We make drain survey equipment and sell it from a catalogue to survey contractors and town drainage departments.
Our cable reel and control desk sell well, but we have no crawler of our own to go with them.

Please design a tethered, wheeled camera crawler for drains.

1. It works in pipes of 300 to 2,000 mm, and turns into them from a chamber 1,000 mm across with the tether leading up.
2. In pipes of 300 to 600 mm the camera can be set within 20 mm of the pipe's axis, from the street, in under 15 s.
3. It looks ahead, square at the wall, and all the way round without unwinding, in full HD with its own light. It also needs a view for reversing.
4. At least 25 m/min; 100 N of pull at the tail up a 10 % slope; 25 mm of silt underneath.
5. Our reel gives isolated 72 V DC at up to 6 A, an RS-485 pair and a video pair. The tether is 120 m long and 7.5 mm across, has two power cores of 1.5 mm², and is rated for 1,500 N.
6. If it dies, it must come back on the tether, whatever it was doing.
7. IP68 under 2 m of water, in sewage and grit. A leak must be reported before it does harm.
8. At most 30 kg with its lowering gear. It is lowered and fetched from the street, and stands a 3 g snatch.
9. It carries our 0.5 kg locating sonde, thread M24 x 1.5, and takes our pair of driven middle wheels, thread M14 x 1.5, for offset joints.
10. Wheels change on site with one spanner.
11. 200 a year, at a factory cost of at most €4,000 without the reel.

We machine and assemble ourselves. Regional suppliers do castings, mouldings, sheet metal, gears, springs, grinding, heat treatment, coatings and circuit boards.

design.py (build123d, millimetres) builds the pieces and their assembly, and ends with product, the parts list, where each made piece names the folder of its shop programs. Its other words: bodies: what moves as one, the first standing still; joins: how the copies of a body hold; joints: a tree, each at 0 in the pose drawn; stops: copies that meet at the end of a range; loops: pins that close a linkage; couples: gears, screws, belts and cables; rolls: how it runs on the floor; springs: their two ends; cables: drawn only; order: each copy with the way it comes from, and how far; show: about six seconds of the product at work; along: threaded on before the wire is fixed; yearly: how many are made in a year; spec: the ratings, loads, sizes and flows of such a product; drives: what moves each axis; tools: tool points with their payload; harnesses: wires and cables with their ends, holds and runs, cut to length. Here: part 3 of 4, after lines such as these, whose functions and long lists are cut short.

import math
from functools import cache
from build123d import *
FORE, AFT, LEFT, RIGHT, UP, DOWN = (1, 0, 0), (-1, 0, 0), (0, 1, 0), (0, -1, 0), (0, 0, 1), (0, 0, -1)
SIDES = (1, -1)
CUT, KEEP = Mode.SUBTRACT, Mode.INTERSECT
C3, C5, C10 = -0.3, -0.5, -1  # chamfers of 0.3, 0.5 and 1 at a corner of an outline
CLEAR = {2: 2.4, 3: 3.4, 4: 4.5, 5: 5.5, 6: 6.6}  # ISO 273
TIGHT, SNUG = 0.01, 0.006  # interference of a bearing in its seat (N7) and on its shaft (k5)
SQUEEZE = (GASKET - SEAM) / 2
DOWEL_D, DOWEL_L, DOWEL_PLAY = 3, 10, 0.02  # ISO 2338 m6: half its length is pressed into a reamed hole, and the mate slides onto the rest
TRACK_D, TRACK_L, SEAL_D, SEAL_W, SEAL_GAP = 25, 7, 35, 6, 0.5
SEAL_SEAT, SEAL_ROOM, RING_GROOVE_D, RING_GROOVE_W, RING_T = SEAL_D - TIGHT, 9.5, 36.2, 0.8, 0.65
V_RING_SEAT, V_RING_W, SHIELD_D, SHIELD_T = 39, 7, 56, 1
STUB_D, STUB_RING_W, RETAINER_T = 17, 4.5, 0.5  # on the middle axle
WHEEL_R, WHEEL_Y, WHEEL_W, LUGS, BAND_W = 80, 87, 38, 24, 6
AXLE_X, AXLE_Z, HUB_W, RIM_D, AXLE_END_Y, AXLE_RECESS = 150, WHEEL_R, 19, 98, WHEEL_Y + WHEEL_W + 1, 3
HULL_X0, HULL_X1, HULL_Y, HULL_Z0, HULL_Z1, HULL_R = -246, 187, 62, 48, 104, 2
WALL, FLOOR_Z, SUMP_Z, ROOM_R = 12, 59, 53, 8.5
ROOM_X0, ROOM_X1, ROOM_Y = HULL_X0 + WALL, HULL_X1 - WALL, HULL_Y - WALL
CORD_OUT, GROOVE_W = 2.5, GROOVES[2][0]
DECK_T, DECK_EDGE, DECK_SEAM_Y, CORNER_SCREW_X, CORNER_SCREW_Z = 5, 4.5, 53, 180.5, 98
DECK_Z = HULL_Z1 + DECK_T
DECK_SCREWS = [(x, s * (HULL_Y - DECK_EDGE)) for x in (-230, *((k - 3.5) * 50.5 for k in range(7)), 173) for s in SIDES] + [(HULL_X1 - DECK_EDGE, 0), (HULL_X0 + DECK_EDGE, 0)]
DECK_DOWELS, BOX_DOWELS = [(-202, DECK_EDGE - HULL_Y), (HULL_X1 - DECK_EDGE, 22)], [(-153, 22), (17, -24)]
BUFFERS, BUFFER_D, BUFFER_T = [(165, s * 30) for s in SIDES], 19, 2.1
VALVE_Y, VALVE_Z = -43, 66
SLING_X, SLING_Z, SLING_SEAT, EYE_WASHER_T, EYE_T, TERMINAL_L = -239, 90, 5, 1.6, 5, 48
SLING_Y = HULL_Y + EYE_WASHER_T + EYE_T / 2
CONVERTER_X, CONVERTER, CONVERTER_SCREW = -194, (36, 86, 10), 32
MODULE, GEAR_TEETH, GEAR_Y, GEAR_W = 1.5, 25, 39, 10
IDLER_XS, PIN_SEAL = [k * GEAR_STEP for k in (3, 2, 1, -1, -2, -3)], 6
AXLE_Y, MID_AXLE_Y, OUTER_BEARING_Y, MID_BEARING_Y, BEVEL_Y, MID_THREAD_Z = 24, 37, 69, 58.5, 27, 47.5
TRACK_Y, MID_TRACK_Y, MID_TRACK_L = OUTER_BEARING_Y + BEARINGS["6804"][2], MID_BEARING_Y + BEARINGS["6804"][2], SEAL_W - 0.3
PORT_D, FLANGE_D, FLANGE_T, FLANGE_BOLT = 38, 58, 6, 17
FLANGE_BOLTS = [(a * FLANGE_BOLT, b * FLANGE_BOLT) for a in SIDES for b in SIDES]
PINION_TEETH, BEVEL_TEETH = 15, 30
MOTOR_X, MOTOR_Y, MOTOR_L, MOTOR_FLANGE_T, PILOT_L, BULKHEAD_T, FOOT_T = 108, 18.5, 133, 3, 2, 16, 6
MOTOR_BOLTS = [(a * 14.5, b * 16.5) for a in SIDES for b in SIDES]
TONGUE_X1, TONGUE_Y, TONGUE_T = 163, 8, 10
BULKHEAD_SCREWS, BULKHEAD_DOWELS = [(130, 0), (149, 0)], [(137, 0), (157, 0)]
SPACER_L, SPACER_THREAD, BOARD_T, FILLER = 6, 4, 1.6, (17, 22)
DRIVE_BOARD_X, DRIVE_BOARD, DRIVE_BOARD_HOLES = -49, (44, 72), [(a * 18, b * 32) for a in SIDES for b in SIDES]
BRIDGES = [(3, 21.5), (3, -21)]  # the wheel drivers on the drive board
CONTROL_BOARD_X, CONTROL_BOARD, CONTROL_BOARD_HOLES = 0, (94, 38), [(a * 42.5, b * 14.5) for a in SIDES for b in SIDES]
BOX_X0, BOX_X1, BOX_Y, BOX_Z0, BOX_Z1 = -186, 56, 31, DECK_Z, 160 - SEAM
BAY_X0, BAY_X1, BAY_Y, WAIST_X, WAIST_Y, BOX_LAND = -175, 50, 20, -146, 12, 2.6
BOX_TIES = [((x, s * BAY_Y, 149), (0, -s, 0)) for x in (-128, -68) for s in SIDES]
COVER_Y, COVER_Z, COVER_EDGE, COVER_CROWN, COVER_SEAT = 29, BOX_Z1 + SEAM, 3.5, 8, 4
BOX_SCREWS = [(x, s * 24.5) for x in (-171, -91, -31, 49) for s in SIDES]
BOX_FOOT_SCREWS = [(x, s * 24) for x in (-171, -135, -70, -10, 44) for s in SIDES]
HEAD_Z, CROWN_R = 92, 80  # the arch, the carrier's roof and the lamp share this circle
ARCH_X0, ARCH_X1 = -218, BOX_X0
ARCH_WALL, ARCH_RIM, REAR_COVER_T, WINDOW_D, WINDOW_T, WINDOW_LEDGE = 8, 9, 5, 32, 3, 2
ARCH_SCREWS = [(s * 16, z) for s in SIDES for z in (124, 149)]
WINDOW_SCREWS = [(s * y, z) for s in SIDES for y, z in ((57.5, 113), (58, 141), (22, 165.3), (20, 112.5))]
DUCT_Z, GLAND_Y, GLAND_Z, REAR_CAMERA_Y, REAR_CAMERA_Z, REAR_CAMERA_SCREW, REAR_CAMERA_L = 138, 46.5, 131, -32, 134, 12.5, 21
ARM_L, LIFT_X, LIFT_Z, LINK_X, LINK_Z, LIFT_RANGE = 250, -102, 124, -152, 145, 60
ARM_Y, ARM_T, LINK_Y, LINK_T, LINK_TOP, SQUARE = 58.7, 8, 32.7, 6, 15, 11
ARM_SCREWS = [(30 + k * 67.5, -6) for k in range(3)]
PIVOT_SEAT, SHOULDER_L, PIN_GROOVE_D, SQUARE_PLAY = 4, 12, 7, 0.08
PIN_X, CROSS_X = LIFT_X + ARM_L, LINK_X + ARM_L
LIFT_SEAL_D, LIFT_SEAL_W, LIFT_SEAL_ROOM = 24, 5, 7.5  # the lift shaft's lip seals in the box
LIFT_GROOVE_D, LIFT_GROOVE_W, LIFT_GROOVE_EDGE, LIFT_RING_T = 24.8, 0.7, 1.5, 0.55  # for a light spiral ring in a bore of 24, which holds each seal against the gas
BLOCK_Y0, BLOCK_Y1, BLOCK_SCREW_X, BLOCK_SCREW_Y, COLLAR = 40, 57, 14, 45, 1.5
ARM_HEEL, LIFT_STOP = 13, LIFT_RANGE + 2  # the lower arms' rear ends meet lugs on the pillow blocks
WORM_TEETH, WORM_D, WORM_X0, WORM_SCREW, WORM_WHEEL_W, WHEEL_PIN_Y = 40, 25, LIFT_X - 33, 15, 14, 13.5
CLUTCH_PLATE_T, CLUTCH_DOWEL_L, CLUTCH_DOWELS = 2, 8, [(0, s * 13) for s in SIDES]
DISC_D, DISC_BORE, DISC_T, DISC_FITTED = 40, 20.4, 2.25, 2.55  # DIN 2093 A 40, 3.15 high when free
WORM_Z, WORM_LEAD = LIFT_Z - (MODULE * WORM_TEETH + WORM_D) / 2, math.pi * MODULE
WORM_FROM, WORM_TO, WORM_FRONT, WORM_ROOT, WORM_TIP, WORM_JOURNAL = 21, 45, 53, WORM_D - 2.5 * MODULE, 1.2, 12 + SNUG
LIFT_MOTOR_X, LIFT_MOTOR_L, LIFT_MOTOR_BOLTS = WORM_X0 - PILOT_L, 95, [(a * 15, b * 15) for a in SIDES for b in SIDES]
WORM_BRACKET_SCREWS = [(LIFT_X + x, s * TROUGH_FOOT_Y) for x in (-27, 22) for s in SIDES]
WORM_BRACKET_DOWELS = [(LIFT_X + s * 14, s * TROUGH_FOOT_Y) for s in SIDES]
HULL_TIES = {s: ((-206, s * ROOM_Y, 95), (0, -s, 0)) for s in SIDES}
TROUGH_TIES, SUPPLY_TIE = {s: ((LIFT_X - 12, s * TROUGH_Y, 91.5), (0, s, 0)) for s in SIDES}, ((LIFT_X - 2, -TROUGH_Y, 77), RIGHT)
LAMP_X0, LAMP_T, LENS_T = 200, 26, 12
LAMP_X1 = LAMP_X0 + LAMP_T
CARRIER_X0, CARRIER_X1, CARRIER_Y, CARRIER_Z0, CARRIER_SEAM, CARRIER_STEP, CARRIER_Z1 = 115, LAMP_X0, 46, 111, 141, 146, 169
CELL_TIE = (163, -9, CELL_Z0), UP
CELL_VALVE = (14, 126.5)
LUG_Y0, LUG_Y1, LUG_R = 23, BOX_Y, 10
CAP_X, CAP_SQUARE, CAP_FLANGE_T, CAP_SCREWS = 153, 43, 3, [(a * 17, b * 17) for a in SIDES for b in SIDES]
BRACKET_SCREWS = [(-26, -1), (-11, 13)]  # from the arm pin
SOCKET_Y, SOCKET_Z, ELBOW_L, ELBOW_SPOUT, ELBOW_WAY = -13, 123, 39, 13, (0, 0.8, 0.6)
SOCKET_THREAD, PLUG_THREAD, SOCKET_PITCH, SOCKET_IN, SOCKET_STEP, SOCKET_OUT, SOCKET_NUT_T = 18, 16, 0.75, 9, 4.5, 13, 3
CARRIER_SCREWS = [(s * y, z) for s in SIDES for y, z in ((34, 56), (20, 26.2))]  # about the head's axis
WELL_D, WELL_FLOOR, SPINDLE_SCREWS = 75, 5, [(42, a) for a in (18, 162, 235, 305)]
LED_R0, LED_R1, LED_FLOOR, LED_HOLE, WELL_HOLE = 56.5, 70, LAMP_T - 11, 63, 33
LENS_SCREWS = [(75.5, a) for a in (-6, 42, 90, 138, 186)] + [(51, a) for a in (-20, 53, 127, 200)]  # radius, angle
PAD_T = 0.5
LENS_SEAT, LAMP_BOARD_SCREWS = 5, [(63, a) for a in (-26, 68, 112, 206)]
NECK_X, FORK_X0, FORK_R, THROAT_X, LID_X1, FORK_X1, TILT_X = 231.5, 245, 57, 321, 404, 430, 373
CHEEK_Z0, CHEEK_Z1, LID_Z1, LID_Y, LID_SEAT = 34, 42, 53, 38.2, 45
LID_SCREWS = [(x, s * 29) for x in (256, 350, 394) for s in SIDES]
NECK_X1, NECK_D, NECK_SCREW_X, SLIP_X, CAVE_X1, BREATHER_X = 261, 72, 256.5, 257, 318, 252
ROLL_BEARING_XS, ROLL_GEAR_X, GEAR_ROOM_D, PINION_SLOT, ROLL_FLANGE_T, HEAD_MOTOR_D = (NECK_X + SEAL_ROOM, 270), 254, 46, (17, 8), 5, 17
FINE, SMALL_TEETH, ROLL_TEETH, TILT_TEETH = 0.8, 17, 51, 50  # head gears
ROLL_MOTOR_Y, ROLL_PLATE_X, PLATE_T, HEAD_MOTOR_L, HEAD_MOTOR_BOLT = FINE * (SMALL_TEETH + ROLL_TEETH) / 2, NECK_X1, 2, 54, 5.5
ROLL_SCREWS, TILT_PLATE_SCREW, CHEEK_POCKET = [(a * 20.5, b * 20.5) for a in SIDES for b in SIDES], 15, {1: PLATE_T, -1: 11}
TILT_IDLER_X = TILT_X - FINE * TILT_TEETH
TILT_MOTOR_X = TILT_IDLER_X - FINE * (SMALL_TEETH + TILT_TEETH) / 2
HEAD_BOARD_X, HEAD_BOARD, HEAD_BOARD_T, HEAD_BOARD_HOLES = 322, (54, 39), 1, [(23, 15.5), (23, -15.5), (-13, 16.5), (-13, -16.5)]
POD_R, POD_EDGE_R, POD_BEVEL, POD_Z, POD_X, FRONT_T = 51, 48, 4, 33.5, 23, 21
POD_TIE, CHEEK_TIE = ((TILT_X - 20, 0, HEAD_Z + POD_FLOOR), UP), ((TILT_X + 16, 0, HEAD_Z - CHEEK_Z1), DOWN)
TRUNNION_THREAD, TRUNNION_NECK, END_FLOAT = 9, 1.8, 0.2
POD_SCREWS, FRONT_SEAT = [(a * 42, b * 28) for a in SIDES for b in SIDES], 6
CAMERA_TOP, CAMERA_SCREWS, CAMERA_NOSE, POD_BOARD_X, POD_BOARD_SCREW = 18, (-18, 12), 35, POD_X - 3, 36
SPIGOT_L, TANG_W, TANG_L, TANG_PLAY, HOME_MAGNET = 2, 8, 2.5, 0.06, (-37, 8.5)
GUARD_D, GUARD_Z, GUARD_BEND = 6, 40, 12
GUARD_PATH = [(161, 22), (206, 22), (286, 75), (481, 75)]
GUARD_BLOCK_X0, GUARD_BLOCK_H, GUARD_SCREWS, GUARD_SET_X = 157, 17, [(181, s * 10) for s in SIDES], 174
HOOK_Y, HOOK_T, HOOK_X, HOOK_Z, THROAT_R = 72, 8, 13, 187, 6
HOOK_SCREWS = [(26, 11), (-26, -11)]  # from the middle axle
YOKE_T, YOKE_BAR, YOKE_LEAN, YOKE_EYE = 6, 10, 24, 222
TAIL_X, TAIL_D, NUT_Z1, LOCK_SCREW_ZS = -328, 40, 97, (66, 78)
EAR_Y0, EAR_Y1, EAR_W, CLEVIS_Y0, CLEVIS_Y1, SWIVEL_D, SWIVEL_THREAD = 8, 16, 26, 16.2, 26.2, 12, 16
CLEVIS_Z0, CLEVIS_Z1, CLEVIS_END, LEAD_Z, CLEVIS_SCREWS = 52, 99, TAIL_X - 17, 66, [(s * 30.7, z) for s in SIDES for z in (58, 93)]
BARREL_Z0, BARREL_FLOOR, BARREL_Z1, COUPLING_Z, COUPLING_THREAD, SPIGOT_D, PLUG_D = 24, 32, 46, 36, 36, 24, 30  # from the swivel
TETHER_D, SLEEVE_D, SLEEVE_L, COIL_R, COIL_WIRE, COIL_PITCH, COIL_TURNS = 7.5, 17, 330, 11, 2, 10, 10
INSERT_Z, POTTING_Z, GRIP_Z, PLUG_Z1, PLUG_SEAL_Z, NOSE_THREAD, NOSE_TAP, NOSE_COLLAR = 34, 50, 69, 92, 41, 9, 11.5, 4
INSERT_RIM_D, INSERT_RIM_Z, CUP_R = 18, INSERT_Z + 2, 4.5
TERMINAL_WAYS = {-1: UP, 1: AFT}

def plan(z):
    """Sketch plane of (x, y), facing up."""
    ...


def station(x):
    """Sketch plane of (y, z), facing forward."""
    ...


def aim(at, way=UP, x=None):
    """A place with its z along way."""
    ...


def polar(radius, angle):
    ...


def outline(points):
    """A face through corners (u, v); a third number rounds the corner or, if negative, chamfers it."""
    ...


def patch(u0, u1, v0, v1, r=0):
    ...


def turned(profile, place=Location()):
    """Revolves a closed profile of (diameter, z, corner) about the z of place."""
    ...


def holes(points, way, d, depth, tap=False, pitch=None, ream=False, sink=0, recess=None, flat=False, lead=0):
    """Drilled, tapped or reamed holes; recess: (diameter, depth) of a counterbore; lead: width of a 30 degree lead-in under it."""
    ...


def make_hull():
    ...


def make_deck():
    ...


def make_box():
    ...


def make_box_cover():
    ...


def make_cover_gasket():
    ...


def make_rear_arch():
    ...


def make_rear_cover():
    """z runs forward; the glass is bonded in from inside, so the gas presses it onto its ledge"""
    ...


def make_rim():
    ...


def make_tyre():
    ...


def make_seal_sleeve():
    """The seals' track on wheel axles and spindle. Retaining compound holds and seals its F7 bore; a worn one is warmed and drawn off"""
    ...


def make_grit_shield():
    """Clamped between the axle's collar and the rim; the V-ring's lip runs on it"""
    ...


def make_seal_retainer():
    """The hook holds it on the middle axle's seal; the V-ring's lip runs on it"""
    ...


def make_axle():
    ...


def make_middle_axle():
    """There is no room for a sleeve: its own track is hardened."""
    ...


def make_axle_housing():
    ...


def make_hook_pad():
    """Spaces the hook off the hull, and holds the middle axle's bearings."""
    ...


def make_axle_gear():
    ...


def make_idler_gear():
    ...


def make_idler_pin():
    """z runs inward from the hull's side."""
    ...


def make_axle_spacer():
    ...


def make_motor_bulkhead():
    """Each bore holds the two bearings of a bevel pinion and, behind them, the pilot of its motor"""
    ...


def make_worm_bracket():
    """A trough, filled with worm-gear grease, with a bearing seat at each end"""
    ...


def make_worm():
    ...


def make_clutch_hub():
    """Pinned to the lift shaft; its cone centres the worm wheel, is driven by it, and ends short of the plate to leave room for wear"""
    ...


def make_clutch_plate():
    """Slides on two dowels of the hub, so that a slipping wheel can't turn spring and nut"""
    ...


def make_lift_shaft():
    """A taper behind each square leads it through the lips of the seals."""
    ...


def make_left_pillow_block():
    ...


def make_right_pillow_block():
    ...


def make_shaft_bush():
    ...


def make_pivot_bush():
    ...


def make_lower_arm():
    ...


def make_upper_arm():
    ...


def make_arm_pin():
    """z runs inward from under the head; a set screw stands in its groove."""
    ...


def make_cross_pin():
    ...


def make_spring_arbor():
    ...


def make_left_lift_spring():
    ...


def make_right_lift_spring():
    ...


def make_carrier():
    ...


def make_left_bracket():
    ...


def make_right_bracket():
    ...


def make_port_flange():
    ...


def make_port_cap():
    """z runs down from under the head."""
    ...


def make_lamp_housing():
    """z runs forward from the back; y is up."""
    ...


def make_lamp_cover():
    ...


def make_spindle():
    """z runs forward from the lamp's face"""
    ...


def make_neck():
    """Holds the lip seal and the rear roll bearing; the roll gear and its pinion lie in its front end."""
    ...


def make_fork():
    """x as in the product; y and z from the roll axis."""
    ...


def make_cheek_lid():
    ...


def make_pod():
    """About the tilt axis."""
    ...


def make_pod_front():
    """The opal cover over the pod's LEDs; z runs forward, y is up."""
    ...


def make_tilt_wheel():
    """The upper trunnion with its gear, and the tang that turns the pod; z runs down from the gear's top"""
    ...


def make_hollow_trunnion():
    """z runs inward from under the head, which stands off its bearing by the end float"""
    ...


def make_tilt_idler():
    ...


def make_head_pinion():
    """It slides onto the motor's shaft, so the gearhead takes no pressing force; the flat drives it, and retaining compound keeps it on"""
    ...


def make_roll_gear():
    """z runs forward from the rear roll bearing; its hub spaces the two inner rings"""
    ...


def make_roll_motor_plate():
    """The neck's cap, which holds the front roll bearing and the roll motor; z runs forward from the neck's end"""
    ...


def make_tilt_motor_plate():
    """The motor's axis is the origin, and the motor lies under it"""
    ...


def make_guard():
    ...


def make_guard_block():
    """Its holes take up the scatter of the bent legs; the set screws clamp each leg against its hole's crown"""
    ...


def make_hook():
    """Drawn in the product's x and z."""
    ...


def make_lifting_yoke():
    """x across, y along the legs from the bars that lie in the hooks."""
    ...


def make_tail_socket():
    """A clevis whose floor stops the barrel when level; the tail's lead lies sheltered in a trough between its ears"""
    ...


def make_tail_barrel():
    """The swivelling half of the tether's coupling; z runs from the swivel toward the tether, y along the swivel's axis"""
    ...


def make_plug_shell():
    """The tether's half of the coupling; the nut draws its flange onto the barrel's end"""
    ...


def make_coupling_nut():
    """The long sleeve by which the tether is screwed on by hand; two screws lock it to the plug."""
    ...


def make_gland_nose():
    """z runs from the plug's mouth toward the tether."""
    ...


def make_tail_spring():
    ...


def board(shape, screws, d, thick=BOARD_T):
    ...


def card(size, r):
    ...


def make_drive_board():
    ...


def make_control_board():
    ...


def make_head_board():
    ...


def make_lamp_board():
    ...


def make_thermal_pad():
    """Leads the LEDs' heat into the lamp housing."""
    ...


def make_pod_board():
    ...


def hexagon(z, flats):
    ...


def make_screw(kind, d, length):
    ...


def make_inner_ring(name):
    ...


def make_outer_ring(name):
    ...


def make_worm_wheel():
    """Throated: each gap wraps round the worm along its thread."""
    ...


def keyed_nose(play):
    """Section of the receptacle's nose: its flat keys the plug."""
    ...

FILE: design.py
def make_contact_insert():
    with BuildPart() as insert:
        turned([(0, INSERT_Z), (INSERT_RIM_D - 0.1, INSERT_Z), (INSERT_RIM_D - 0.1, INSERT_RIM_Z), (15.9, INSERT_RIM_Z), (15.9, POTTING_Z, C5), (0, POTTING_Z)])
        extrude(plan(INSERT_Z) * keyed_nose(0.1), 6.2, mode=CUT)
    return insert.part


def make_converter():
    return board(card(CONVERTER, 2), [(0, s * CONVERTER_SCREW) for s in SIDES], CLEAR[3], CONVERTER[2])


def make_dowel(length):
    with BuildPart() as dowel:
        turned([(0, 0), (DOWEL_D + SNUG, 0, C3), (DOWEL_D + SNUG, length, C3), (0, length)])
    return dowel.part


def make_spacer():
    with BuildPart() as spacer:
        extrude(hexagon(0, 5.5), SPACER_L)
        turned([(0, -SPACER_THREAD), (3, -SPACER_THREAD, C3), (3, 0), (0, 0)])
        holes([(0, 0, SPACER_L)], DOWN, 3, SPACER_THREAD)
    return spacer.part


def make_lift_plug():
    """The moulded elbow of the blue cable, which leaves along x."""
    with BuildPart() as plug:
        turned([(PLUG_THREAD, SOCKET_STEP + 1.5), (18.5, SOCKET_STEP + 1.5, C5), (18.5, 17, C5), (16, 17), (16, ELBOW_L + 8, 3), (0, ELBOW_L + 8), (0, SOCKET_OUT), (PLUG_THREAD, SOCKET_OUT)])
        turned([(0, 0), (11, 0), (11, 9), (9, ELBOW_SPOUT), (0, ELBOW_SPOUT)], aim((0, 0, ELBOW_L), FORE))
    return plug.part


def make_fill_valve():
    with BuildPart() as valve:
        turned([(0, -10), (8, -10, C5), (8, 8), (9.5, 8), (9.5, 19, C10), (0, 19)])
        extrude(hexagon(0, 11), 4)
    return valve.part


def make_sling_terminal():
    """A swaged eye, whose barrel runs along x."""
    with BuildPart() as terminal:
        turned([(8.5, 0), (17, 0, C5), (17, EYE_T, C5), (8.5, EYE_T)])
        turned([(0, 6), (4.5, 6), (4.5, 8), (7.5, 11), (7.5, TERMINAL_L, C5), (0, TERMINAL_L)], aim((0, 0, EYE_T / 2), FORE))
        extrude(outline([(5, -6), (14, -2.5), (14, 2.5), (5, 6)]), EYE_T)
    return terminal.part


def make_gap_filler():
    with BuildPart() as filler:
        extrude(card(FILLER, 0), SPACER_L + 0.8)
    return filler.part


def make_tie_mount():
    with BuildPart() as mount:
        extrude(patch(-6, 6, -6, 6, 1), 1)
        extrude(patch(-4, 4, -2, 2), 3.6)
        extrude(plan(1) * patch(-2, 2, -3, 3), 1.5, mode=CUT)
    return mount.part


# ---------------------------------------------------------------- places, in the order of assembly
PLACES, BODIES, JOINS, ORDER = {}, {"hull": []}, [], []
SCREW_STANDARDS = {"cap": "ISO4762", "button": "ISO7380", "countersunk": "ISO10642", "set": "ISO4026"}
SCREWS, TIES = {}, {}


def opposite(way):
    return tuple(-v for v in way)


class Bench:
    """Collects the steps of one sub-assembly; its pieces belong to body unless a step names another."""

    def __init__(self, name, body="hull"):
        self.name, self.body, self.steps = name, body, [] if name else ORDER

    def place(self, piece, at, body=None):
        PLACES.setdefault(piece, []).append(at)
        copy = f"{piece}-{len(PLACES[piece])}"
        BODIES.setdefault(body or self.body, []).append(copy)
        return copy

    def step(self, copies, way=None, travel=30, **how):
        self.steps.append({"put": copies, **({"from": way, "travel": travel} if way else {}), **how})

    def fit(self, piece, at, way=None, travel=30, body=None, join=None, **how):
        copy = self.place(piece, at, body)
        self.step([copy], way, travel, **how)
        if join:
            JOINS.append([copy, *join])
        return copy

    def screws(self, kind, d, length, points, way, body=None, sunk=12):
        """Like the shoulder screws, the wheel nuts and the hollow trunnion, they get medium-strength thread locker; those through acrylic, a nylon patch"""
        piece = f"{kind.capitalize()} screw M{d}x{length}"
        SCREWS[piece] = (kind, d, length)
        copies = [self.place(piece, aim(p, way), body) for p in points]
        self.step(copies, way, length + sunk)
        return copies

    def bearing(self, name, at, way, inner_body, outer_body, seat, travel=30):
        inner, outer = self.place(f"Bearing {name} inner", at, inner_body), self.place(f"Bearing {name} outer", at, outer_body)
        self.step([inner, outer], way, travel)
        JOINS.append([outer, seat, "press"])
        return inner

    def motor(self, piece, at, shaft_at, rotor, way, travel):
        copies = [self.place(piece, at), self.place(f"{piece} shaft", shaft_at, rotor)]
        self.step(copies, way, travel)
        return copies

    def dowels(self, points, z, into):
        copies = [self.place("Dowel", Pos(x, y, z - DOWEL_L / 2)) for x, y in points]
        self.step(copies, UP, 60)
        JOINS.extend([copy, into, "press"] for copy in copies)

    def tie_mounts(self, spots, on, opening, along=FORE):
        for at, way in spots:
            TIES[at] = self.fit("Tie mount", aim(at, way, tuple(Vector(way).cross(Vector(along)))), join=(on, "glue"), path=[[2 * v for v in way], [60 * v for v in opening]])

    def stretch_on(self, seal, at, body=None):
        self.fit(seal, at, body=body, in_place="opened")  # the O-ring is stretched over the shoulder into its groove

    def sealed(self, piece, at, seal, seal_at, way):
        """A piece that comes with an O-ring greased into its groove."""
        group = Bench(f"{piece.lower()} {len(PLACES.get(piece, [])) + 1}", self.body)
        copy = group.fit(piece, at)
        group.fit(seal, seal_at, opposite(way), 10)
        self.mount(group, way)
        return copy

    def shaft_seal(self, at, out, housing):
        """The pressure seal and its retaining ring, before the bearing whose face is at."""
        self.fit("Lip seal 25", at * Pos(0, 0, SEAL_GAP), out, join=(housing, "press"))
        self.fit("Retaining ring 35", at * Pos(0, 0, SEAL_GAP + SEAL_W + RING_GROOVE_W - RING_T), out, 6, join=(housing, "snap"))

    def sleeved(self, piece, at, sleeve_at, way, body):
        """A shaft that comes with its seal sleeve bonded on."""
        group = Bench(f"{piece.lower()} {len(PLACES.get(piece, [])) + 1}", body)
        copy = group.fit(piece, at)
        group.fit("Seal sleeve", sleeve_at, opposite(way), 65, join=(copy, "glue"))
        self.mount(group, way, 70)
        return copy

    def mount(self, group, way=None, travel=30, **how):
        self.steps.append({"group": group.name, "steps": group.steps})
        self.step(["@" + group.name], way, travel, **how)


def across(x, y, z, s, x_dir=FORE):
    """A place on side s, y from the middle, with its z pointing outward."""
    return aim((x, s * y, z), (0, s, 0), x_dir)


def hinge(name, on, moves, at, axis, **more):
    JOINTS.append({"name": name, "type": "hinge", "on": on, "moves": moves, "at": at, "axis": axis, **more})


def couple(follows, drive, ratio, follower, driver):
    COUPLES.append({"follows": follows, "drive": drive, "ratio": ratio, "between": [follower, driver]})


JOINTS, COUPLES, TYRES, BEVELS, DRIVE_MOTORS, SLING_SCREWS = [], [], [], {}, {}, {}
SIDE_NAMES = {1: "left", -1: "right"}
line = Bench(None)
HULL = line.fit("Hull", Location())

def fit_gear_train(s):
    side, out, inward = SIDE_NAMES[s], (0, s, 0), (0, -s, 0)
    slide_on = lambda length: {"path": [[0, -s * length, 0], [0, 0, 60]]}
    train = {}
    for k, x in enumerate(IDLER_XS, 1):
        body = f"{side} idler {k}"
        stud = Bench(f"{body} pin")
        pin = stud.fit("Idler pin", aim((x, s * HULL_Y, AXLE_Z), inward), join=(HULL, "press"))
        stud.stretch_on("Pin seal", across(x, HULL_Y - PIN_SEAL, AXLE_Z, s))
        line.mount(stud, out)
        idler = Bench(body, body)
        train[x] = body, idler.fit("Idler gear", across(x, GEAR_Y, AXLE_Z, s))
        JOINS.append([idler.bearing("608", across(x, GEAR_Y + 2, AXLE_Z, s), out, "hull", body, train[x][1]), pin, "press"])
        line.mount(idler, **slide_on(12))
        line.fit("Idler clip", across(x, GEAR_Y + 1.2, AXLE_Z, s), inward, 6, join=(pin, "snap"))
    for x, body in ((AXLE_X, f"{side} wheels"), (0, f"{side} middle axle"), (-AXLE_X, f"{side} rear wheel")):
        unit, at = Bench(f"{body} unit"), lambda y, dx=0: across(x + dx, y, AXLE_Z, s)
        housing = unit.fit("Axle housing" if x else "Hook pad", at(ROOM_Y))
        outer_y = OUTER_BEARING_Y if x else MID_BEARING_Y
        # While the axle is pressed in, a tube through the empty inner seat backs the outer bearing's inner ring.
        rings = [unit.bearing("6804", at(outer_y), out, body, "hull", housing)]
        if x:
            unit.shaft_seal(at(TRACK_Y), out, housing)
            axle = unit.sleeved("Axle", at(AXLE_Y), at(TRACK_Y), out, body)
        else:
            unit.fit("Lip seal 25", at(MID_TRACK_Y), out, join=(housing, "press"))
            axle = unit.fit("Middle axle", at(MID_AXLE_Y), out, 70, body)
            unit.fit("Seal retainer", at(HOOK_Y - RETAINER_T), out)
            unit.fit("V-ring 16", aim((x, s * (HOOK_Y + STUB_RING_W), AXLE_Z), inward), out, body=body, join=(axle, "press"))
        rings.append(unit.bearing("6804", at(ROOM_Y), inward, body, "hull", housing, 40))  # by a flat sleeve on both its rings, with axle and housing standing in one nest
        JOINS.extend([r, axle, "press"] for r in rings)
        if x:
            unit.stretch_on("Housing seal", at(ROOM_Y + 10.5 - GROOVE_W / 2))
            unit.fit("Key 5x20", at(AXLE_Y + 5, 4.5), FORE, 10, body, (axle, "press"))
        else:
            unit.fit("Pad seal", at(HULL_Y + 0.55), inward, 40)
            unit.fit("Key 5x8", at(MID_AXLE_Y + 3.5, 4.5), FORE, 10, body, (axle, "press"))
        line.mount(unit, out, 50)
        if x:
            line.screws("cap", 4, 12, [(x + u, s * (HULL_Y + FLANGE_T), AXLE_Z + v) for u, v in FLANGE_BOLTS], out)
            line.fit("V-ring 40", at(WHEEL_Y - SHIELD_T - V_RING_W), out, 50, join=(housing, "press"))
        train[x] = body, line.fit("Axle gear", at(GEAR_Y), body=body, **slide_on(27 if x else 14))
        if x > 0:
            BEVELS[s] = line.fit("Bevel gear", at(MOTOR_Y), body=body, **slide_on(16))
        elif x < 0:
            line.fit("Axle spacer", at(BEVEL_Y), body=body, **slide_on(16))
        line.fit("Circlip 15", at((BEVEL_Y if x else GEAR_Y) - 1), inward, 6, body, (axle, "snap"))
    xs = sorted(train, reverse=True)
    for x in xs:
        hinge(train[x][0], "hull", train[x][0], (x, s * (GEAR_Y + GEAR_W / 2), AXLE_Z), LEFT)
    for a, b in zip(xs, xs[1:]):
        couple(train[b][0], train[a][0], -1, train[b][1], train[a][1])


def fit_drive_motors():
    unit = Bench("drive motors")
    bulkhead = unit.fit("Motor bulkhead", Location())
    for s in SIDES:
        rotor, face = f"{SIDE_NAMES[s]} motor", (MOTOR_X, s * MOTOR_Y, AXLE_Z)
        apex = Plane((AXLE_X, s * MOTOR_Y, AXLE_Z), x_dir=(0, *polar(-1, 0 if s > 0 else 180 / PINION_TEETH)), z_dir=AFT)
        rings = [unit.bearing("6902", aim((MOTOR_X + PILOT_L + x, s * MOTOR_Y, AXLE_Z), FORE), AFT, rotor, "hull", bulkhead) for x in (7, 0)]
        pinion = unit.fit("Bevel pinion", apex.location, FORE, body=rotor)
        JOINS.extend([r, pinion, "press"] for r in rings)
        DRIVE_MOTORS[s] = unit.motor("Drive motor", aim(face, FORE), aim(face, FORE, tuple(apex.y_dir)), rotor, AFT, 40)
        unit.screws("cap", 3, 10, [(MOTOR_X - MOTOR_FLANGE_T, s * MOTOR_Y + u, AXLE_Z + v) for u, v in MOTOR_BOLTS], AFT)
        hinge(rotor, "hull", rotor, face, FORE)
        couple(rotor, f"{SIDE_NAMES[s]} wheels", s * BEVEL_TEETH / PINION_TEETH, pinion, BEVELS[s])
    line.mount(unit, path=[[-16, 0, 0], [0, 0, 60]])
    line.dowels(BULKHEAD_DOWELS, FLOOR_Z, HULL)
    line.screws("cap", 4, 16, [(x, y, FLOOR_Z + TONGUE_T) for x, y in BULKHEAD_SCREWS], UP)


def fit_worm_unit():
    unit, at = Bench("worm unit"), lambda x: aim((x, 0, WORM_Z), FORE, UP)
    bracket = unit.fit("Worm bracket", Location())
    shaft = Bench("worm with bearings", "worm")
    worm = shaft.fit("Worm", at(WORM_X0))
    front = shaft.bearing("6001", at(WORM_X0 + WORM_FRONT), FORE, "worm", "hull", bracket)
    rear = shaft.bearing("6201", at(WORM_X0), AFT, "worm", "hull", bracket)  # takes the thrust of the raised head
    JOINS.extend([r, worm, "press"] for r in (front, rear))
    unit.mount(shaft, AFT, 70)  # the bracket is warmed to 80 C, which opens its seats by 0.04, so no force goes through the balls
    unit.motor("Lift motor", at(LIFT_MOTOR_X), at(LIFT_MOTOR_X), "worm", AFT, 30)
    unit.screws("cap", 3, 10, [(LIFT_MOTOR_X - MOTOR_FLANGE_T, u, WORM_Z + v) for u, v in LIFT_MOTOR_BOLTS], AFT)
    unit.screws("set", 4, 6, [(WORM_X0 + WORM_SCREW, 0, WORM_Z + 8.5)], UP, "worm")
    line.dowels(WORM_BRACKET_DOWELS, FLOOR_Z, HULL)
    line.mount(unit, UP, 60)
    line.screws("cap", 4, 12, [(x, y, FLOOR_Z + FOOT_T) for x, y in WORM_BRACKET_SCREWS], UP)
    line.tie_mounts([SUPPLY_TIE, *TROUGH_TIES.values()], bracket, UP)
    hinge("worm", "hull", "worm", (LIFT_X, 0, WORM_Z), FORE)


def fit_board(bench, piece, x, z, screws):
    bench.step([bench.place("Spacer", Pos(x + u, v, z)) for u, v in screws], UP, 60)
    bench.fit(piece, Pos(x, 0, z + SPACER_L), UP, 60)
    bench.screws("cap", 3, 5, [(x + u, v, z + SPACER_L + BOARD_T) for u, v in screws], UP)


def build_clutch(at):
    unit, nut_at = Bench("slip clutch", "lower arms"), at * Pos(0, 0, -CLUTCH_PLATE_T - DISC_FITTED)
    hub = unit.fit("Clutch hub", at)
    for u, v in CLUTCH_DOWELS:
        unit.fit("Clutch dowel", at * Pos(u, v, -CLUTCH_PLATE_T), RIGHT, join=(hub, "press"))
    wheel = unit.fit("Worm wheel", at, RIGHT)
    unit.fit("Clutch plate", at * Pos(0, 0, -CLUTCH_PLATE_T), RIGHT)
    unit.fit("Disc spring", nut_at, RIGHT)
    unit.fit("Clutch nut", nut_at, RIGHT)
    return unit, hub, wheel


def fit_deck():
    unit = Bench("deck")
    unit.dowels(BOX_DOWELS, DECK_Z, unit.fit("Deck", Pos(0, 0, HULL_Z1)))
    fit_board(unit, "Control board", CONTROL_BOARD_X, DECK_Z, CONTROL_BOARD_HOLES)
    box = unit.sealed("Box", Location(), "Box seal", aim((0, 0, BOX_Z0), DOWN), UP)
    unit.screws("countersunk", 4, 12, [(x, y, HULL_Z1) for x, y in BOX_FOOT_SCREWS], DOWN)
    shaft_at = aim((LIFT_X, 0, LIFT_Z), LEFT, UP)
    sensor_at = aim((LIFT_X, -BAY_Y, LIFT_Z), LEFT)
    sensor = [unit.place("Angle sensor", sensor_at), unit.place("Angle sensor hub", sensor_at * Pos(0, 0, 1), "lower arms")]
    unit.step(sensor, path=[[0, 5, 0], [0, 0, 60]])
    JOINS.extend([[sensor[0], box, "press"], [sensor[1], "Lift shaft-1", "press"]])
    clutch, hub, wheel = build_clutch(shaft_at)
    unit.mount(clutch, UP, 75)
    shaft = unit.fit("Lift shaft", shaft_at, LEFT, 135, "lower arms")
    unit.fit("Wheel pin", Pos(LIFT_X, WHEEL_PIN_Y, LIFT_Z - 14), UP, 55, "lower arms", (shaft, "press"))
    JOINS.append(["Wheel pin-1", hub, "press"])
    for s in SIDES:
        out = (0, s, 0)
        unit.fit("Lip seal 15", across(LIFT_X, BOX_Y - LIFT_SEAL_ROOM, LIFT_Z, s), out, 50, join=(box, "press"))
        unit.fit("Retaining ring 24", across(LIFT_X, BOX_Y - LIFT_GROOVE_EDGE - LIFT_RING_T, LIFT_Z, s), out, 50, join=(box, "snap"))
        pillow = Bench(f"{SIDE_NAMES[s]} pillow block")
        block = pillow.fit(f"{SIDE_NAMES[s].capitalize()} pillow block", across(LIFT_X, BLOCK_Y0, LIFT_Z, s, (-s, 0, 0)))
        pillow.fit("Shaft bush", aim((LIFT_X, s * BLOCK_Y1, LIFT_Z), opposite(out)), out, join=(block, "press"))
        pillow.step([pillow.place("Screw seal", Pos(LIFT_X + a * BLOCK_SCREW_X, s * BLOCK_SCREW_Y, DECK_Z + 0.4)) for a in SIDES], DOWN, 5)
        unit.mount(pillow, out, 40)
        unit.screws("countersunk", 4, 12, [(LIFT_X + a * BLOCK_SCREW_X, s * BLOCK_SCREW_Y, HULL_Z1) for a in SIDES], DOWN)
    unit.tie_mounts(BOX_TIES, box, UP)
    line.dowels(DECK_DOWELS, HULL_Z1, HULL)
    line.fit("Deck seal", Pos(0, 0, HULL_Z1), UP)
    line.mount(unit, UP, 40)
    line.screws("countersunk", 3, 10, [(x, y, DECK_Z) for x, y in DECK_SCREWS], UP)
    for x, y in BUFFERS:  # the lowered carrier rests on them, not on the worm
        line.fit("Rest buffer", Pos(x, y, DECK_Z), UP, join=("Deck-1", "glue"))
    couple("worm", "lift", -WORM_TEETH, "Worm-1", wheel)


def fit_rear_arch():
    back = ARCH_X1 - ARCH_WALL
    unit = Bench("rear arch")
    unit.fit("Rear arch", Location())
    unit.fit("Duct seal", station(ARCH_X1).location, FORE)
    unit.fit("Cable gland", aim((ARCH_X1, GLAND_Y, GLAND_Z), FORE), FORE)
    camera = unit.fit("Rear camera", aim((back, REAR_CAMERA_Y, REAR_CAMERA_Z), AFT), AFT)
    unit.screws("cap", 3, 6, [(back - 2, REAR_CAMERA_Y, REAR_CAMERA_Z + s * REAR_CAMERA_SCREW) for s in SIDES], AFT)
    # Squeezed from 4 to 3 between lens and glass, the hood keeps the glare of the camera's own LEDs out of the lens
    unit.fit("Rear lens hood", aim((back - REAR_CAMERA_L + 0.5, REAR_CAMERA_Y, REAR_CAMERA_Z), AFT), AFT, join=(camera, "glue"))
    line.mount(unit, AFT, 60)
    line.screws("cap", 4, 12, [(back + 2, y, z) for y, z in ARCH_SCREWS], AFT, sunk=28)


def close_arch_and_box():
    line.fit("Window seal", aim((ARCH_X0, 0, 0), AFT, RIGHT), AFT, 15)
    unit = Bench("rear cover")
    cover = unit.fit("Rear cover", station(ARCH_X0 - REAR_COVER_T).location)
    unit.fit("Rear window", aim((ARCH_X0, REAR_CAMERA_Y, REAR_CAMERA_Z), AFT), FORE, join=(cover, "glue"))
    line.mount(unit, AFT, 15)
    line.screws("cap", 3, 12, [(ARCH_X0 - REAR_COVER_T, y, z) for y, z in WINDOW_SCREWS], AFT)
    line.fit("Cover gasket", Pos(0, 0, BOX_Z1 - SQUEEZE), UP)
    line.fit("Box cover", Pos(0, 0, COVER_Z), UP)
    line.screws("button", 4, 12, [(x, y, COVER_Z + COVER_SEAT) for x, y in BOX_SCREWS], UP)


def fit_tail():
    at = lambda z: Pos(TAIL_X, 0, AXLE_Z + z)
    line.fit("Cable gland", aim((HULL_X0, 0, LEAD_Z), AFT), AFT)
    line.fit("Fill valve", aim((HULL_X0, VALVE_Y, VALVE_Z), AFT), AFT)
    for s in SIDES:  # the sling's eyes go on without turning, and swing into line with the pull
        out, eye = (0, s, 0), f"{SIDE_NAMES[s]} sling eye"
        line.fit("Eye washer", across(SLING_X, HULL_Y, SLING_Z, s), out)
        line.fit("Sling terminal", across(SLING_X, HULL_Y + EYE_WASHER_T, SLING_Z, s, TERMINAL_WAYS[s]), out, body=eye)
        SLING_SCREWS[s] = line.fit("Pivot screw", across(SLING_X, HULL_Y - SLING_SEAT + SHOULDER_L, SLING_Z, s), out)
        hinge(eye, "hull", eye, (SLING_X, s * SLING_Y, SLING_Z), LEFT, slack=True)
    line.fit("Tail socket", Location(), AFT)
    line.screws("cap", 4, 12, [(HULL_X0 - FLANGE_T, y, z) for y, z in CLEVIS_SCREWS], AFT)
    swivel = Bench("tail", "tail")
    swivel.fit("Tail barrel", at(0))
    swivel.fit("Tail receptacle", at(0), UP)
    line.mount(swivel, UP, 40)
    for s in SIDES:
        line.fit("Swivel screw", aim((TAIL_X, s * CLEVIS_Y1, AXLE_Z), (0, -s, 0)), (0, s, 0))
    hinge("tail swivel", "hull", "tail", (TAIL_X, 0, AXLE_Z), RIGHT, range=[-18, 90], holds_by="load", posed=True)  # the tether holds it up; let go, it falls level


def plug_in_tether():
    """The tether's end is first pushed through nut, sleeve, the slack nose, grip and shell, and soldered to the insert outside them.
    It is then drawn back until the glued insert seats, the nose is tightened, and the shell is potted with the nut slid back."""
    plug, at = Bench("tether plug", "tail"), lambda z: Pos(TAIL_X, 0, AXLE_Z + z)
    shell = plug.fit("Plug shell", at(0))
    plug.stretch_on("Plug seal", at(PLUG_SEAL_Z))
    plug.fit("Tether grip", at(GRIP_Z), UP, 40)
    nose = plug.fit("Gland nose", at(PLUG_Z1), UP)
    plug.fit("Tail spring", at(PLUG_Z1 + NOSE_COLLAR + COIL_WIRE / 2), UP, join=(nose, "press"))  # its first coils are twisted onto the stem and grip it
    plug.fit("Tether sleeve", at(PLUG_Z1 + 10), UP, 120, join=(nose, "glue"))
    plug.fit("Coupling nut", at(0), UP, 70)
    plug.fit("Contact insert", at(0), DOWN, 45, join=(shell, "glue"))
    plug.fit("Tether potting", at(POTTING_Z), join=(shell, "glue"), in_place="poured")
    line.mount(plug, UP)
    line.screws("button", 3, 6, [(TAIL_X, -PLUG_D / 2 - 6, AXLE_Z + z) for z in LOCK_SCREW_ZS], RIGHT, "tail")


def build_pod():
    pod, at = Bench("pod", "pod"), lambda x: aim((TILT_X + x, 0, HEAD_Z), FORE)
    pod.tie_mounts([POD_TIE], pod.fit("Pod", Pos(TILT_X, 0, HEAD_Z)), FORE, LEFT)
    pod.fit("Zoom camera", Pos(TILT_X, 0, HEAD_Z), FORE, 60)
    pod.step([pod.place("Sealing washer", Pos(TILT_X + x, 0, HEAD_Z + CAMERA_TOP + 7)) for x in CAMERA_SCREWS], UP)
    pod.screws("cap", 3, 12, [(TILT_X + x, 0, HEAD_Z + CAMERA_TOP + 8) for x in CAMERA_SCREWS], UP)
    pod.fit("Screw seal", Pos(TILT_X, 0, HEAD_Z + POD_Z - SPIGOT_L - TANG_L - 0.4), UP)
    pod.fit("Home magnet", Pos(TILT_X, 0, HEAD_Z) * Pos(*HOME_MAGNET, 0.2 - POD_Z), DOWN, join=("Pod-1", "glue"))  # covered with epoxy
    return pod, at


def build_neck():
    unit, at = Bench("neck", "fork"), lambda x, y=0, z=0, way=FORE: aim((x, y, HEAD_Z + z), way)
    rear, front = ROLL_BEARING_XS
    neck = unit.fit("Neck", at(NECK_X))
    rings = [unit.bearing("6804", at(rear), AFT, "carrier", "fork", neck)]
    unit.shaft_seal(at(rear, way=AFT), AFT, neck)
    unit.fit("V-ring 40", at(NECK_X - SEAL_GAP + V_RING_W, way=AFT), AFT, join=(neck, "press"))
    spindle = unit.sleeved("Spindle", at(LAMP_X1), at(rear, way=AFT), AFT, "carrier")
    unit.fit("Key 3x6", at(ROLL_GEAR_X, 8.2), LEFT, 30, "carrier", (spindle, "press"))
    gear = unit.fit("Roll gear", at(rear + 7), FORE, 40, "carrier")
    drive, motor_at = Bench("roll drive", "fork"), at(ROLL_PLATE_X + PLATE_T, ROLL_MOTOR_Y, way=AFT)
    plate = drive.fit("Roll motor plate", at(ROLL_PLATE_X))
    motor = drive.motor("Head motor", motor_at, motor_at, "roll pinion", FORE, 30)
    drive.screws("countersunk", 2, 5, [(ROLL_PLATE_X, ROLL_MOTOR_Y, HEAD_Z + s * HEAD_MOTOR_BOLT) for s in SIDES], AFT)
    pinion = drive.fit("Head pinion", at(ROLL_GEAR_X + 5, ROLL_MOTOR_Y, way=AFT), AFT, 12, "roll pinion", (motor[1], "glue"))
    unit.mount(drive, FORE)
    unit.screws("cap", 3, 12, [(ROLL_PLATE_X + ROLL_FLANGE_T, u, HEAD_Z + v) for u, v in ROLL_SCREWS], FORE)
    rings.append(unit.bearing("6804", at(front), FORE, "carrier", "fork", plate))
    JOINS.extend([r, spindle, "press"] for r in rings)
    unit.fit("Circlip 20", at(front + 7), FORE, 8, "carrier", (spindle, "snap"))
    slip_ring = [unit.place("Slip ring stator", at(SLIP_X), "carrier"), unit.place("Slip ring rotor", at(SLIP_X))]
    unit.step(slip_ring, FORE)
    JOINS.append([slip_ring[0], spindle, "glue"])
    unit.stretch_on("Neck seal", at(FORK_X0 + 5 - GROOVE_W / 2))
    unit.stretch_on("Spindle seal", at(LAMP_X1 - 2.3 - GROOVE_W / 2), "carrier")
    couple("roll pinion", "head roll", ROLL_TEETH / SMALL_TEETH, pinion, gear)
    return unit


def build_head():
    head, top = Bench("head", "fork"), HEAD_Z + CHEEK_Z1
    fork = head.fit("Fork", Pos(0, 0, HEAD_Z))
    rings = {}
    for s in SIDES:
        out = (0, 0, s)
        head.fit("Trunnion seal", Pos(TILT_X, 0, HEAD_Z + s * (CHEEK_Z1 - 6.2)), out)
        rings[s] = head.bearing("6801", aim((TILT_X, 0, HEAD_Z + s * (CHEEK_Z1 - 5)), out), out, "pod", "fork", fork)
    pod, at = build_pod()
    head.mount(pod, FORE, 120)
    wheel = head.fit("Tilt wheel", aim((TILT_X, 0, top + 5), DOWN), UP, body="pod", join=(rings[1], "press"))
    head.screws("countersunk", 4, 25, [(TILT_X, 0, top + 5)], UP, "pod")
    trunnion = Bench("lower trunnion", "pod")
    trunnion.fit("Hollow trunnion", Pos(TILT_X, 0, HEAD_Z - CHEEK_Z1 - END_FLOAT), join=(rings[-1], "press"))
    trunnion.stretch_on("Thread seal", Pos(TILT_X, 0, HEAD_Z - POD_Z + 1.1))
    head.mount(trunnion, DOWN)
    drive, motor_at = Bench("tilt drive", "fork"), Pos(TILT_MOTOR_X, 0, top - PLATE_T)
    drive.fit("Tilt motor plate", motor_at)
    motor = drive.motor("Head motor", motor_at, motor_at, "tilt pinion", DOWN, 20)
    drive.screws("countersunk", 2, 5, [(TILT_MOTOR_X, s * HEAD_MOTOR_BOLT, top) for s in SIDES], UP)
    pinion = drive.fit("Head pinion", Pos(TILT_MOTOR_X, 0, top + 0.7), UP, 12, "tilt pinion", (motor[1], "glue"))
    head.mount(drive, UP, 65)
    head.screws("countersunk", 3, 8, [(TILT_MOTOR_X, s * TILT_PLATE_SCREW, top) for s in SIDES], UP)
    idler = head.fit("Tilt idler", aim((TILT_IDLER_X, 0, top + 4.9), DOWN, LEFT), UP, body="tilt idler")
    head.fit("Idler screw", Pos(TILT_IDLER_X, 0, top + 5), UP)
    head.mount(build_neck(), AFT, 80)
    for s in SIDES:
        head.screws("countersunk", 4, 12, [(NECK_SCREW_X, 0, HEAD_Z + s * CHEEK_Z1)], (0, 0, s))
    seat = HEAD_Z - CHEEK_Z1
    for x, y in HEAD_BOARD_HOLES:
        head.fit("Board washer", aim((HEAD_BOARD_X + x, y, seat), DOWN), DOWN, join=(fork, "glue"))
    head.tie_mounts([CHEEK_TIE], fork, DOWN, LEFT)
    head.fit("Head board", aim((HEAD_BOARD_X, 0, seat - 0.5), DOWN), DOWN)
    head.screws("cap", 2, 6, [(HEAD_BOARD_X + x, y, seat - 0.5 - HEAD_BOARD_T) for x, y in HEAD_BOARD_HOLES], DOWN)
    head.fit("Pod board", at(POD_BOARD_X), FORE, body="pod")
    head.screws("button", 3, 6, [(TILT_X + POD_BOARD_X + BOARD_T, s * POD_BOARD_SCREW, HEAD_Z) for s in SIDES], FORE, "pod")
    head.fit("Pod seal", at(POD_X), FORE, 40, "pod")
    front = head.fit("Pod front", at(POD_X), FORE, 40, "pod")
    head.screws("cap", 3, 12, [(TILT_X + POD_X + FRONT_SEAT, y, HEAD_Z + z) for y, z in POD_SCREWS], FORE, "pod")
    head.fit("Lens hood", at(CAMERA_NOSE - 1), FORE, body="pod")  # keeps the glow of the opal front out of the lens
    head.fit("Camera window", at(POD_X + FRONT_T - 3), FORE, body="pod", join=(front, "glue"))
    for s in SIDES:
        out = (0, 0, s)
        head.sealed("Cheek lid", aim((0, 0, HEAD_Z), out), "Lid seal", aim((0, 0, HEAD_Z + s * CHEEK_Z1), opposite(out)), out)
        head.screws("cap", 4, 10, [(x, y, HEAD_Z + s * LID_SEAT) for x, y in LID_SCREWS], out)
    couple("tilt idler", "head tilt", -1, idler, wheel)
    couple("tilt pinion", "tilt idler", -TILT_TEETH / SMALL_TEETH, pinion, idler)
    return head


def build_carrier():
    unit, at = Bench("carrier", "carrier"), lambda x: aim((x, 0, HEAD_Z), FORE)
    on_lamp = lambda x, points: [(x, y, HEAD_Z + z) for y, z in points]
    unit.tie_mounts([CELL_TIE], unit.fit("Carrier", Location()), FORE)
    for piece in ("Lift socket", "Socket nut"):
        unit.fit(piece, aim((CARRIER_X0, SOCKET_Y, SOCKET_Z), AFT), AFT)
    unit.fit("Fill valve", aim((CARRIER_X0, *CELL_VALVE), AFT), AFT)  # carrier, lamp and head are a gas space of their own, watched by the head board
    unit.fit("Carrier seal", station(CARRIER_X1).location, FORE)
    unit.fit("Lamp housing", at(LAMP_X0), FORE)
    unit.screws("cap", 4, 12, on_lamp(LAMP_X0 + WELL_FLOOR, CARRIER_SCREWS), FORE)
    unit.fit("Thermal pad", at(LAMP_X0 + LED_FLOOR), FORE)
    unit.fit("Lamp board", at(LAMP_X0 + LED_FLOOR + PAD_T), FORE)
    unit.screws("cap", 2, 6, on_lamp(LAMP_X0 + LED_FLOOR + PAD_T + BOARD_T, [polar(*p) for p in LAMP_BOARD_SCREWS]), FORE)
    unit.fit("Lamp seal", at(LAMP_X1), FORE)
    unit.fit("Lamp cover", at(LAMP_X1), FORE)
    unit.screws("button", 3, 10, on_lamp(LAMP_X1 + LENS_SEAT, [polar(*p) for p in LENS_SCREWS]), FORE)
    unit.mount(build_head(), FORE)
    unit.screws("cap", 4, 30, on_lamp(LAMP_X0, [polar(*p) for p in SPINDLE_SCREWS]), AFT)
    flange_top = CARRIER_Z1 + CAP_FLANGE_T
    unit.fit("Port flange", Pos(CAP_X, 0, CARRIER_Z1), UP)
    unit.screws("countersunk", 3, 8, [(CAP_X + u, v, flange_top) for u, v in CAP_SCREWS], UP)
    unit.fit("Port seal", Pos(CAP_X, 0, CARRIER_Z1 + CAP_FLANGE_T / 2), UP)
    unit.fit("Port cap", aim((CAP_X, 0, flange_top), DOWN), UP)
    for s in SIDES:
        unit.fit(f"{SIDE_NAMES[s].capitalize()} bracket", Pos(PIN_X, s * CARRIER_Y, LIFT_Z), (0, s, 0))
        unit.screws("cap", 5, 12, [(PIN_X + u, s * (BLOCK_Y1 - 5.5), LIFT_Z + v) for u, v in BRACKET_SCREWS], (0, s, 0))
    springs, axis = Bench("springs", "carrier"), aim((CROSS_X, 0, LINK_Z), LEFT)
    springs.fit("Spring arbor", axis)
    for s in SIDES:
        springs.fit(f"{SIDE_NAMES[s].capitalize()} lift spring", Pos(CROSS_X, 0, LINK_Z), (0, s, 0))
    unit.mount(springs, UP, 40)
    unit.fit("Cross pin", axis, LEFT, 80)
    unit.screws("set", 4, 6, [(CROSS_X - LUG_R + 0.015, (LUG_Y0 + LUG_Y1) / 2, LINK_Z)], AFT)
    unit.fit("Lift plug", aim((CARRIER_X0, SOCKET_Y, SOCKET_Z), AFT, ELBOW_WAY), AFT)
    return unit


def fit_lift():
    line.mount(build_carrier(), UP, 150)
    for s in SIDES:
        out, inward, side = (0, s, 0), (0, -s, 0), SIDE_NAMES[s]
        flat = lambda x, y, z, thick: aim((x, s * (y + thick / 2) + thick / 2, z), RIGHT)
        arm = Bench(f"{side} lower arm", "lower arms")
        plate = arm.fit("Lower arm", flat(LIFT_X, ARM_Y, LIFT_Z, ARM_T))
        arm.fit("Pivot bush", across(PIN_X, ARM_Y, LIFT_Z, s), inward, join=(plate, "press"))
        arm.screws("button", 5, 8, [(LIFT_X + u, s * (ARM_Y + ARM_T), LIFT_Z + v) for u, v in ARM_SCREWS], out)
        line.mount(arm, out)
        line.fit("Arm washer", across(LIFT_X, ARM_Y + ARM_T, LIFT_Z, s), out, body="lower arms")
        line.screws("button", 5, 10, [(LIFT_X, s * (ARM_Y + ARM_T + 1.5), LIFT_Z)], out, "lower arms")
        line.fit("Arm pin", aim((PIN_X, s * (ARM_Y + ARM_T + 0.2), LIFT_Z), inward), out, body="carrier")
        line.screws("set", 4, 6, [(PIN_X + PIN_GROOVE_D / 2 + 6, s * (CARRIER_Y + BLOCK_Y1) / 2, LIFT_Z)], FORE, "carrier")
        body = f"{side} upper arm"
        link = Bench(body, body)
        plate = link.fit("Upper arm", flat(LINK_X, LINK_Y, LINK_Z, LINK_T))
        for x in (LINK_X, CROSS_X):
            link.fit("Pivot bush", across(x, LINK_Y, LINK_Z, s), inward, join=(plate, "press"))
        line.mount(link, path=[[0, s * 9, 0], [0, 0, 50]])
        line.fit("Pivot screw", across(LINK_X, BOX_Y - PIVOT_SEAT + SHOULDER_L, LINK_Z, s), out)
        line.fit("Pin washer", across(CROSS_X, LINK_Y + LINK_T + 0.2, LINK_Z, s), out, body="carrier")
        line.screws("button", 4, 12, [(CROSS_X, s * (LINK_Y + LINK_T + 1.2), LINK_Z)], out, "carrier")
        hinge(body, "hull", body, (LINK_X, s * LINK_Y, LINK_Z), RIGHT)
    hinge("lift", "hull", "lower arms", (LIFT_X, 0, LIFT_Z), RIGHT, range=[0, LIFT_STOP])
    hinge("carrier level", "lower arms", "carrier", (PIN_X, 0, LIFT_Z), LEFT)
    hinge("head roll", "carrier", "fork", (NECK_X1, 0, HEAD_Z), FORE)
    hinge("roll pinion", "fork", "roll pinion", (ROLL_PLATE_X, ROLL_MOTOR_Y, HEAD_Z), FORE)
    hinge("head tilt", "fork", "pod", (TILT_X, 0, HEAD_Z), UP, range=[-90, 90])
    for name, x in (("tilt idler", TILT_IDLER_X), ("tilt pinion", TILT_MOTOR_X)):
        hinge(name, "fork", name, (x, 0, HEAD_Z + CHEEK_Z1), UP)


def fit_outside():
    line.fit("Guard block", Location(), DOWN, 20)
    line.screws("cap", 5, 12, [(x, y, HULL_Z0 - 5) for x, y in GUARD_SCREWS], DOWN)
    line.fit("Guard", Pos(0, 0, GUARD_Z), FORE)
    line.screws("set", 4, 6, [(GUARD_SET_X, s * GUARD_PATH[0][1], GUARD_Z - GUARD_D / 2 - 6) for s in SIDES], DOWN)
    for s in SIDES:
        out = (0, s, 0)
        line.screws("button", 5, 8, [(CORNER_SCREW_X, s * HULL_Y, CORNER_SCREW_Z)], out)
        line.fit("Hook", aim((0, s * (HOOK_Y + HOOK_T / 2) + HOOK_T / 2, 0), RIGHT), out)
        line.screws("cap", 6, 25, [(u, s * (HOOK_Y + HOOK_T), AXLE_Z + v) for u, v in HOOK_SCREWS], out)
        for x, body in ((AXLE_X, f"{SIDE_NAMES[s]} wheels"), (-AXLE_X, f"{SIDE_NAMES[s]} rear wheel")):
            axle = next(c for c in BODIES[body] if c.startswith("Axle-"))
            line.fit("Grit shield", across(x, WHEEL_Y - SHIELD_T, AXLE_Z, s), out, 45, body)
            line.fit("Key 6x12", across(x + 6.5, WHEEL_Y + 2, AXLE_Z, s), FORE, 10, body, (axle, "press"))
            wheel = Bench(f"{body} tyre", body)
            rim = wheel.fit("Rim", across(x, WHEEL_Y, AXLE_Z, s))
            TYRES.append([body, wheel.fit("Tyre", across(x, WHEEL_Y, AXLE_Z, s), join=(rim, "overmould"), in_place="poured")])
            line.mount(wheel, out, 45)
            line.fit("Wheel nut", across(x, WHEEL_Y + HUB_W, AXLE_Z, s), out, body=body)
            line.screws("button", 5, 8, [(x, s * (AXLE_END_Y - AXLE_RECESS), AXLE_Z)], out, body)
    line.fit("Lifting yoke", Pos(HOOK_X, 0, HOOK_Z + THROAT_R - math.hypot(YOKE_BAR, YOKE_T) / 2) * Rot(0, YOKE_LEAN, 0) * station(0).location, body="yoke", path=[[0, 0, -24], [-75, 0, 0], [0, 0, 80]])
    # The yoke hangs free on the lowering rope, and is let down, swung out of the hooks and hauled up: a slide, and a swing about the crew's hands
    JOINTS.append({"name": "yoke", "type": "turn-slide", "on": "hull", "moves": "yoke", "at": (HOOK_X, 0, 1700), "axis": UP, "about": LEFT, "loose": True,
                   "range": {"slide": [-24, 250], "turn": [0, 3]}, "after": {"yoke.slide": -24, "yoke.turn": 3}})


for side in SIDES:
    fit_gear_train(side)
fit_drive_motors()
line.fit("Converter", Pos(CONVERTER_X, 0, FLOOR_Z), UP, 60)  # on thermal paste: the hull takes its 16 W
line.screws("cap", 3, 16, [(CONVERTER_X, s * CONVERTER_SCREW, FLOOR_Z + CONVERTER[2]) for s in SIDES], UP)
fit_worm_unit()
for spot in BRIDGES:  # they lead the heat of the wheel drivers into the floor
    line.fit("Gap filler", Pos(DRIVE_BOARD_X, 0, FLOOR_Z) * Pos(*spot), UP, 60, join=(HULL, "glue"))
fit_board(line, "Drive board", DRIVE_BOARD_X, FLOOR_Z, DRIVE_BOARD_HOLES)
line.tie_mounts(HULL_TIES.values(), HULL, UP)
fit_tail()
fit_deck()
fit_lift()
fit_rear_arch()
close_arch_and_box()
fit_outside()
plug_in_tether()


def copies(piece, shape):
    return [at * shape for at in PLACES[piece]]


def screw_copies(piece):
    return copies(piece, make_screw(*SCREWS[piece]))


if __name__ == "__main__":
    assembly = Compound(children=[
        *copies("Hull", make_hull()),  # Hull
        *copies("Deck", make_deck()),  # Deck
        *copies("Box", make_box()),  # Box

        *copies("Box cover", make_box_cover()),  # Box cover
        *copies("Cover gasket", make_cover_gasket()),  # Cover gasket
        *copies("Rear arch", make_rear_arch()),  # Rear arch
        *copies("Rear cover", make_rear_cover()),  # Rear cover
        *copies("Rim", make_rim()),  # Rim
        *copies("Tyre", make_tyre()),  # Tyre
        *copies("Axle", make_axle()),  # Axle
        *copies("Middle axle", make_middle_axle()),  # Middle axle
        *copies("Axle housing", make_axle_housing()),  # Axle housing
        *copies("Seal sleeve", make_seal_sleeve()),  # Seal sleeve
        *copies("Grit shield", make_grit_shield()),  # Grit shield
        *copies("Seal retainer", make_seal_retainer()),  # Seal retainer
        *copies("Hook pad", make_hook_pad()),  # Hook pad
        *copies("Axle gear", make_axle_gear()),  # Axle gear
        *copies("Idler gear", make_idler_gear()),  # Idler gear
        *copies("Idler pin", make_idler_pin()),  # Idler pin
        *copies("Axle spacer", make_axle_spacer()),  # Axle spacer
        *copies("Motor bulkhead", make_motor_bulkhead()),  # Motor bulkhead
        *copies("Worm bracket", make_worm_bracket()),  # Worm bracket
        *copies("Worm", make_worm()),  # Worm
        *copies("Worm wheel", make_worm_wheel()),  # Worm wheel
        *copies("Clutch hub", make_clutch_hub()),  # Clutch hub
        *copies("Clutch plate", make_clutch_plate()),  # Clutch plate
        *copies("Lift shaft", make_lift_shaft()),  # Lift shaft
        *copies("Left pillow block", make_left_pillow_block()),  # Left pillow block
        *copies("Right pillow block", make_right_pillow_block()),  # Right pillow block
        *copies("Shaft bush", make_shaft_bush()),  # Shaft bush
        *copies("Pivot bush", make_pivot_bush()),  # Pivot bush
        *copies("Lower arm", make_lower_arm()),  # Lower arm
        *copies("Upper arm", make_upper_arm()),  # Upper arm
        *copies("Arm pin", make_arm_pin()),  # Arm pin
        *copies("Cross pin", make_cross_pin()),  # Cross pin
        *copies("Spring arbor", make_spring_arbor()),  # Spring arbor
        *copies("Left lift spring", make_left_lift_spring()),  # Left lift spring
        *copies("Right lift spring", make_right_lift_spring()),  # Right lift spring
        *copies("Carrier", make_carrier()),  # Carrier
        *copies("Left bracket", make_left_bracket()),  # Left bracket
        *copies("Right bracket", make_right_bracket()),  # Right bracket
        *copies("Port flange", make_port_flange()),  # Port flange
        *copies("Port cap", make_port_cap()),  # Port cap
        *copies("Lamp housing", make_lamp_housing()),  # Lamp housing
        *copies("Lamp cover", make_lamp_cover()),  # Lamp cover
        *copies("Thermal pad", make_thermal_pad()),  # Thermal pad
        *copies("Spindle", make_spindle()),  # Spindle
        *copies("Neck", make_neck()),  # Neck
        *copies("Fork", make_fork()),  # Fork
        *copies("Cheek lid", make_cheek_lid()),  # Cheek lid
        *copies("Pod", make_pod()),  # Pod
        *copies("Pod front", make_pod_front()),  # Pod front
        *copies("Tilt wheel", make_tilt_wheel()),  # Tilt wheel
        *copies("Hollow trunnion", make_hollow_trunnion()),  # Hollow trunnion
        *copies("Tilt idler", make_tilt_idler()),  # Tilt idler
        *copies("Head pinion", make_head_pinion()),  # Head pinion
        *copies("Roll gear", make_roll_gear()),  # Roll gear
        *copies("Roll motor plate", make_roll_motor_plate()),  # Roll motor plate
        *copies("Tilt motor plate", make_tilt_motor_plate()),  # Tilt motor plate
        *copies("Guard", make_guard()),  # Guard
        *copies("Guard block", make_guard_block()),  # Guard block
        *copies("Hook", make_hook()),  # Hook
        *copies("Lifting yoke", make_lifting_yoke()),  # Lifting yoke
        *copies("Tail socket", make_tail_socket()),  # Tail socket
        *copies("Tail barrel", make_tail_barrel()),  # Tail barrel
        *copies("Plug shell", make_plug_shell()),  # Plug shell
        *copies("Coupling nut", make_coupling_nut()),  # Coupling nut
        *copies("Gland nose", make_gland_nose()),  # Gland nose
        *copies("Tail spring", make_tail_spring()),  # Tail spring
        *copies("Drive board", make_drive_board()),  # Drive board
        *copies("Control board", make_control_board()),  # Control board
        *copies("Head board", make_head_board()),  # Head board
        *copies("Lamp board", make_lamp_board()),  # Lamp board
        *copies("Pod board", make_pod_board()),  # Pod board
        *copies("Bearing 6804 inner", make_inner_ring("6804")),  # Bearing 6804 inner
        *copies("Bearing 6804 outer", make_outer_ring("6804")),  # Bearing 6804 outer
        *copies("Bearing 6801 inner", make_inner_ring("6801")),  # Bearing 6801 inner
        *copies("Bearing 6801 outer", make_outer_ring("6801")),  # Bearing 6801 outer
        *copies("Bearing 6902 inner", make_inner_ring("6902")),  # Bearing 6902 inner
        *copies("Bearing 6902 outer", make_outer_ring("6902")),  # Bearing 6902 outer
        *copies("Bearing 6201 inner", make_inner_ring("6201")),  # Bearing 6201 inner
        *copies("Bearing 6201 outer", make_outer_ring("6201")),  # Bearing 6201 outer
        *copies("Bearing 6001 inner", make_inner_ring("6001")),  # Bearing 6001 inner
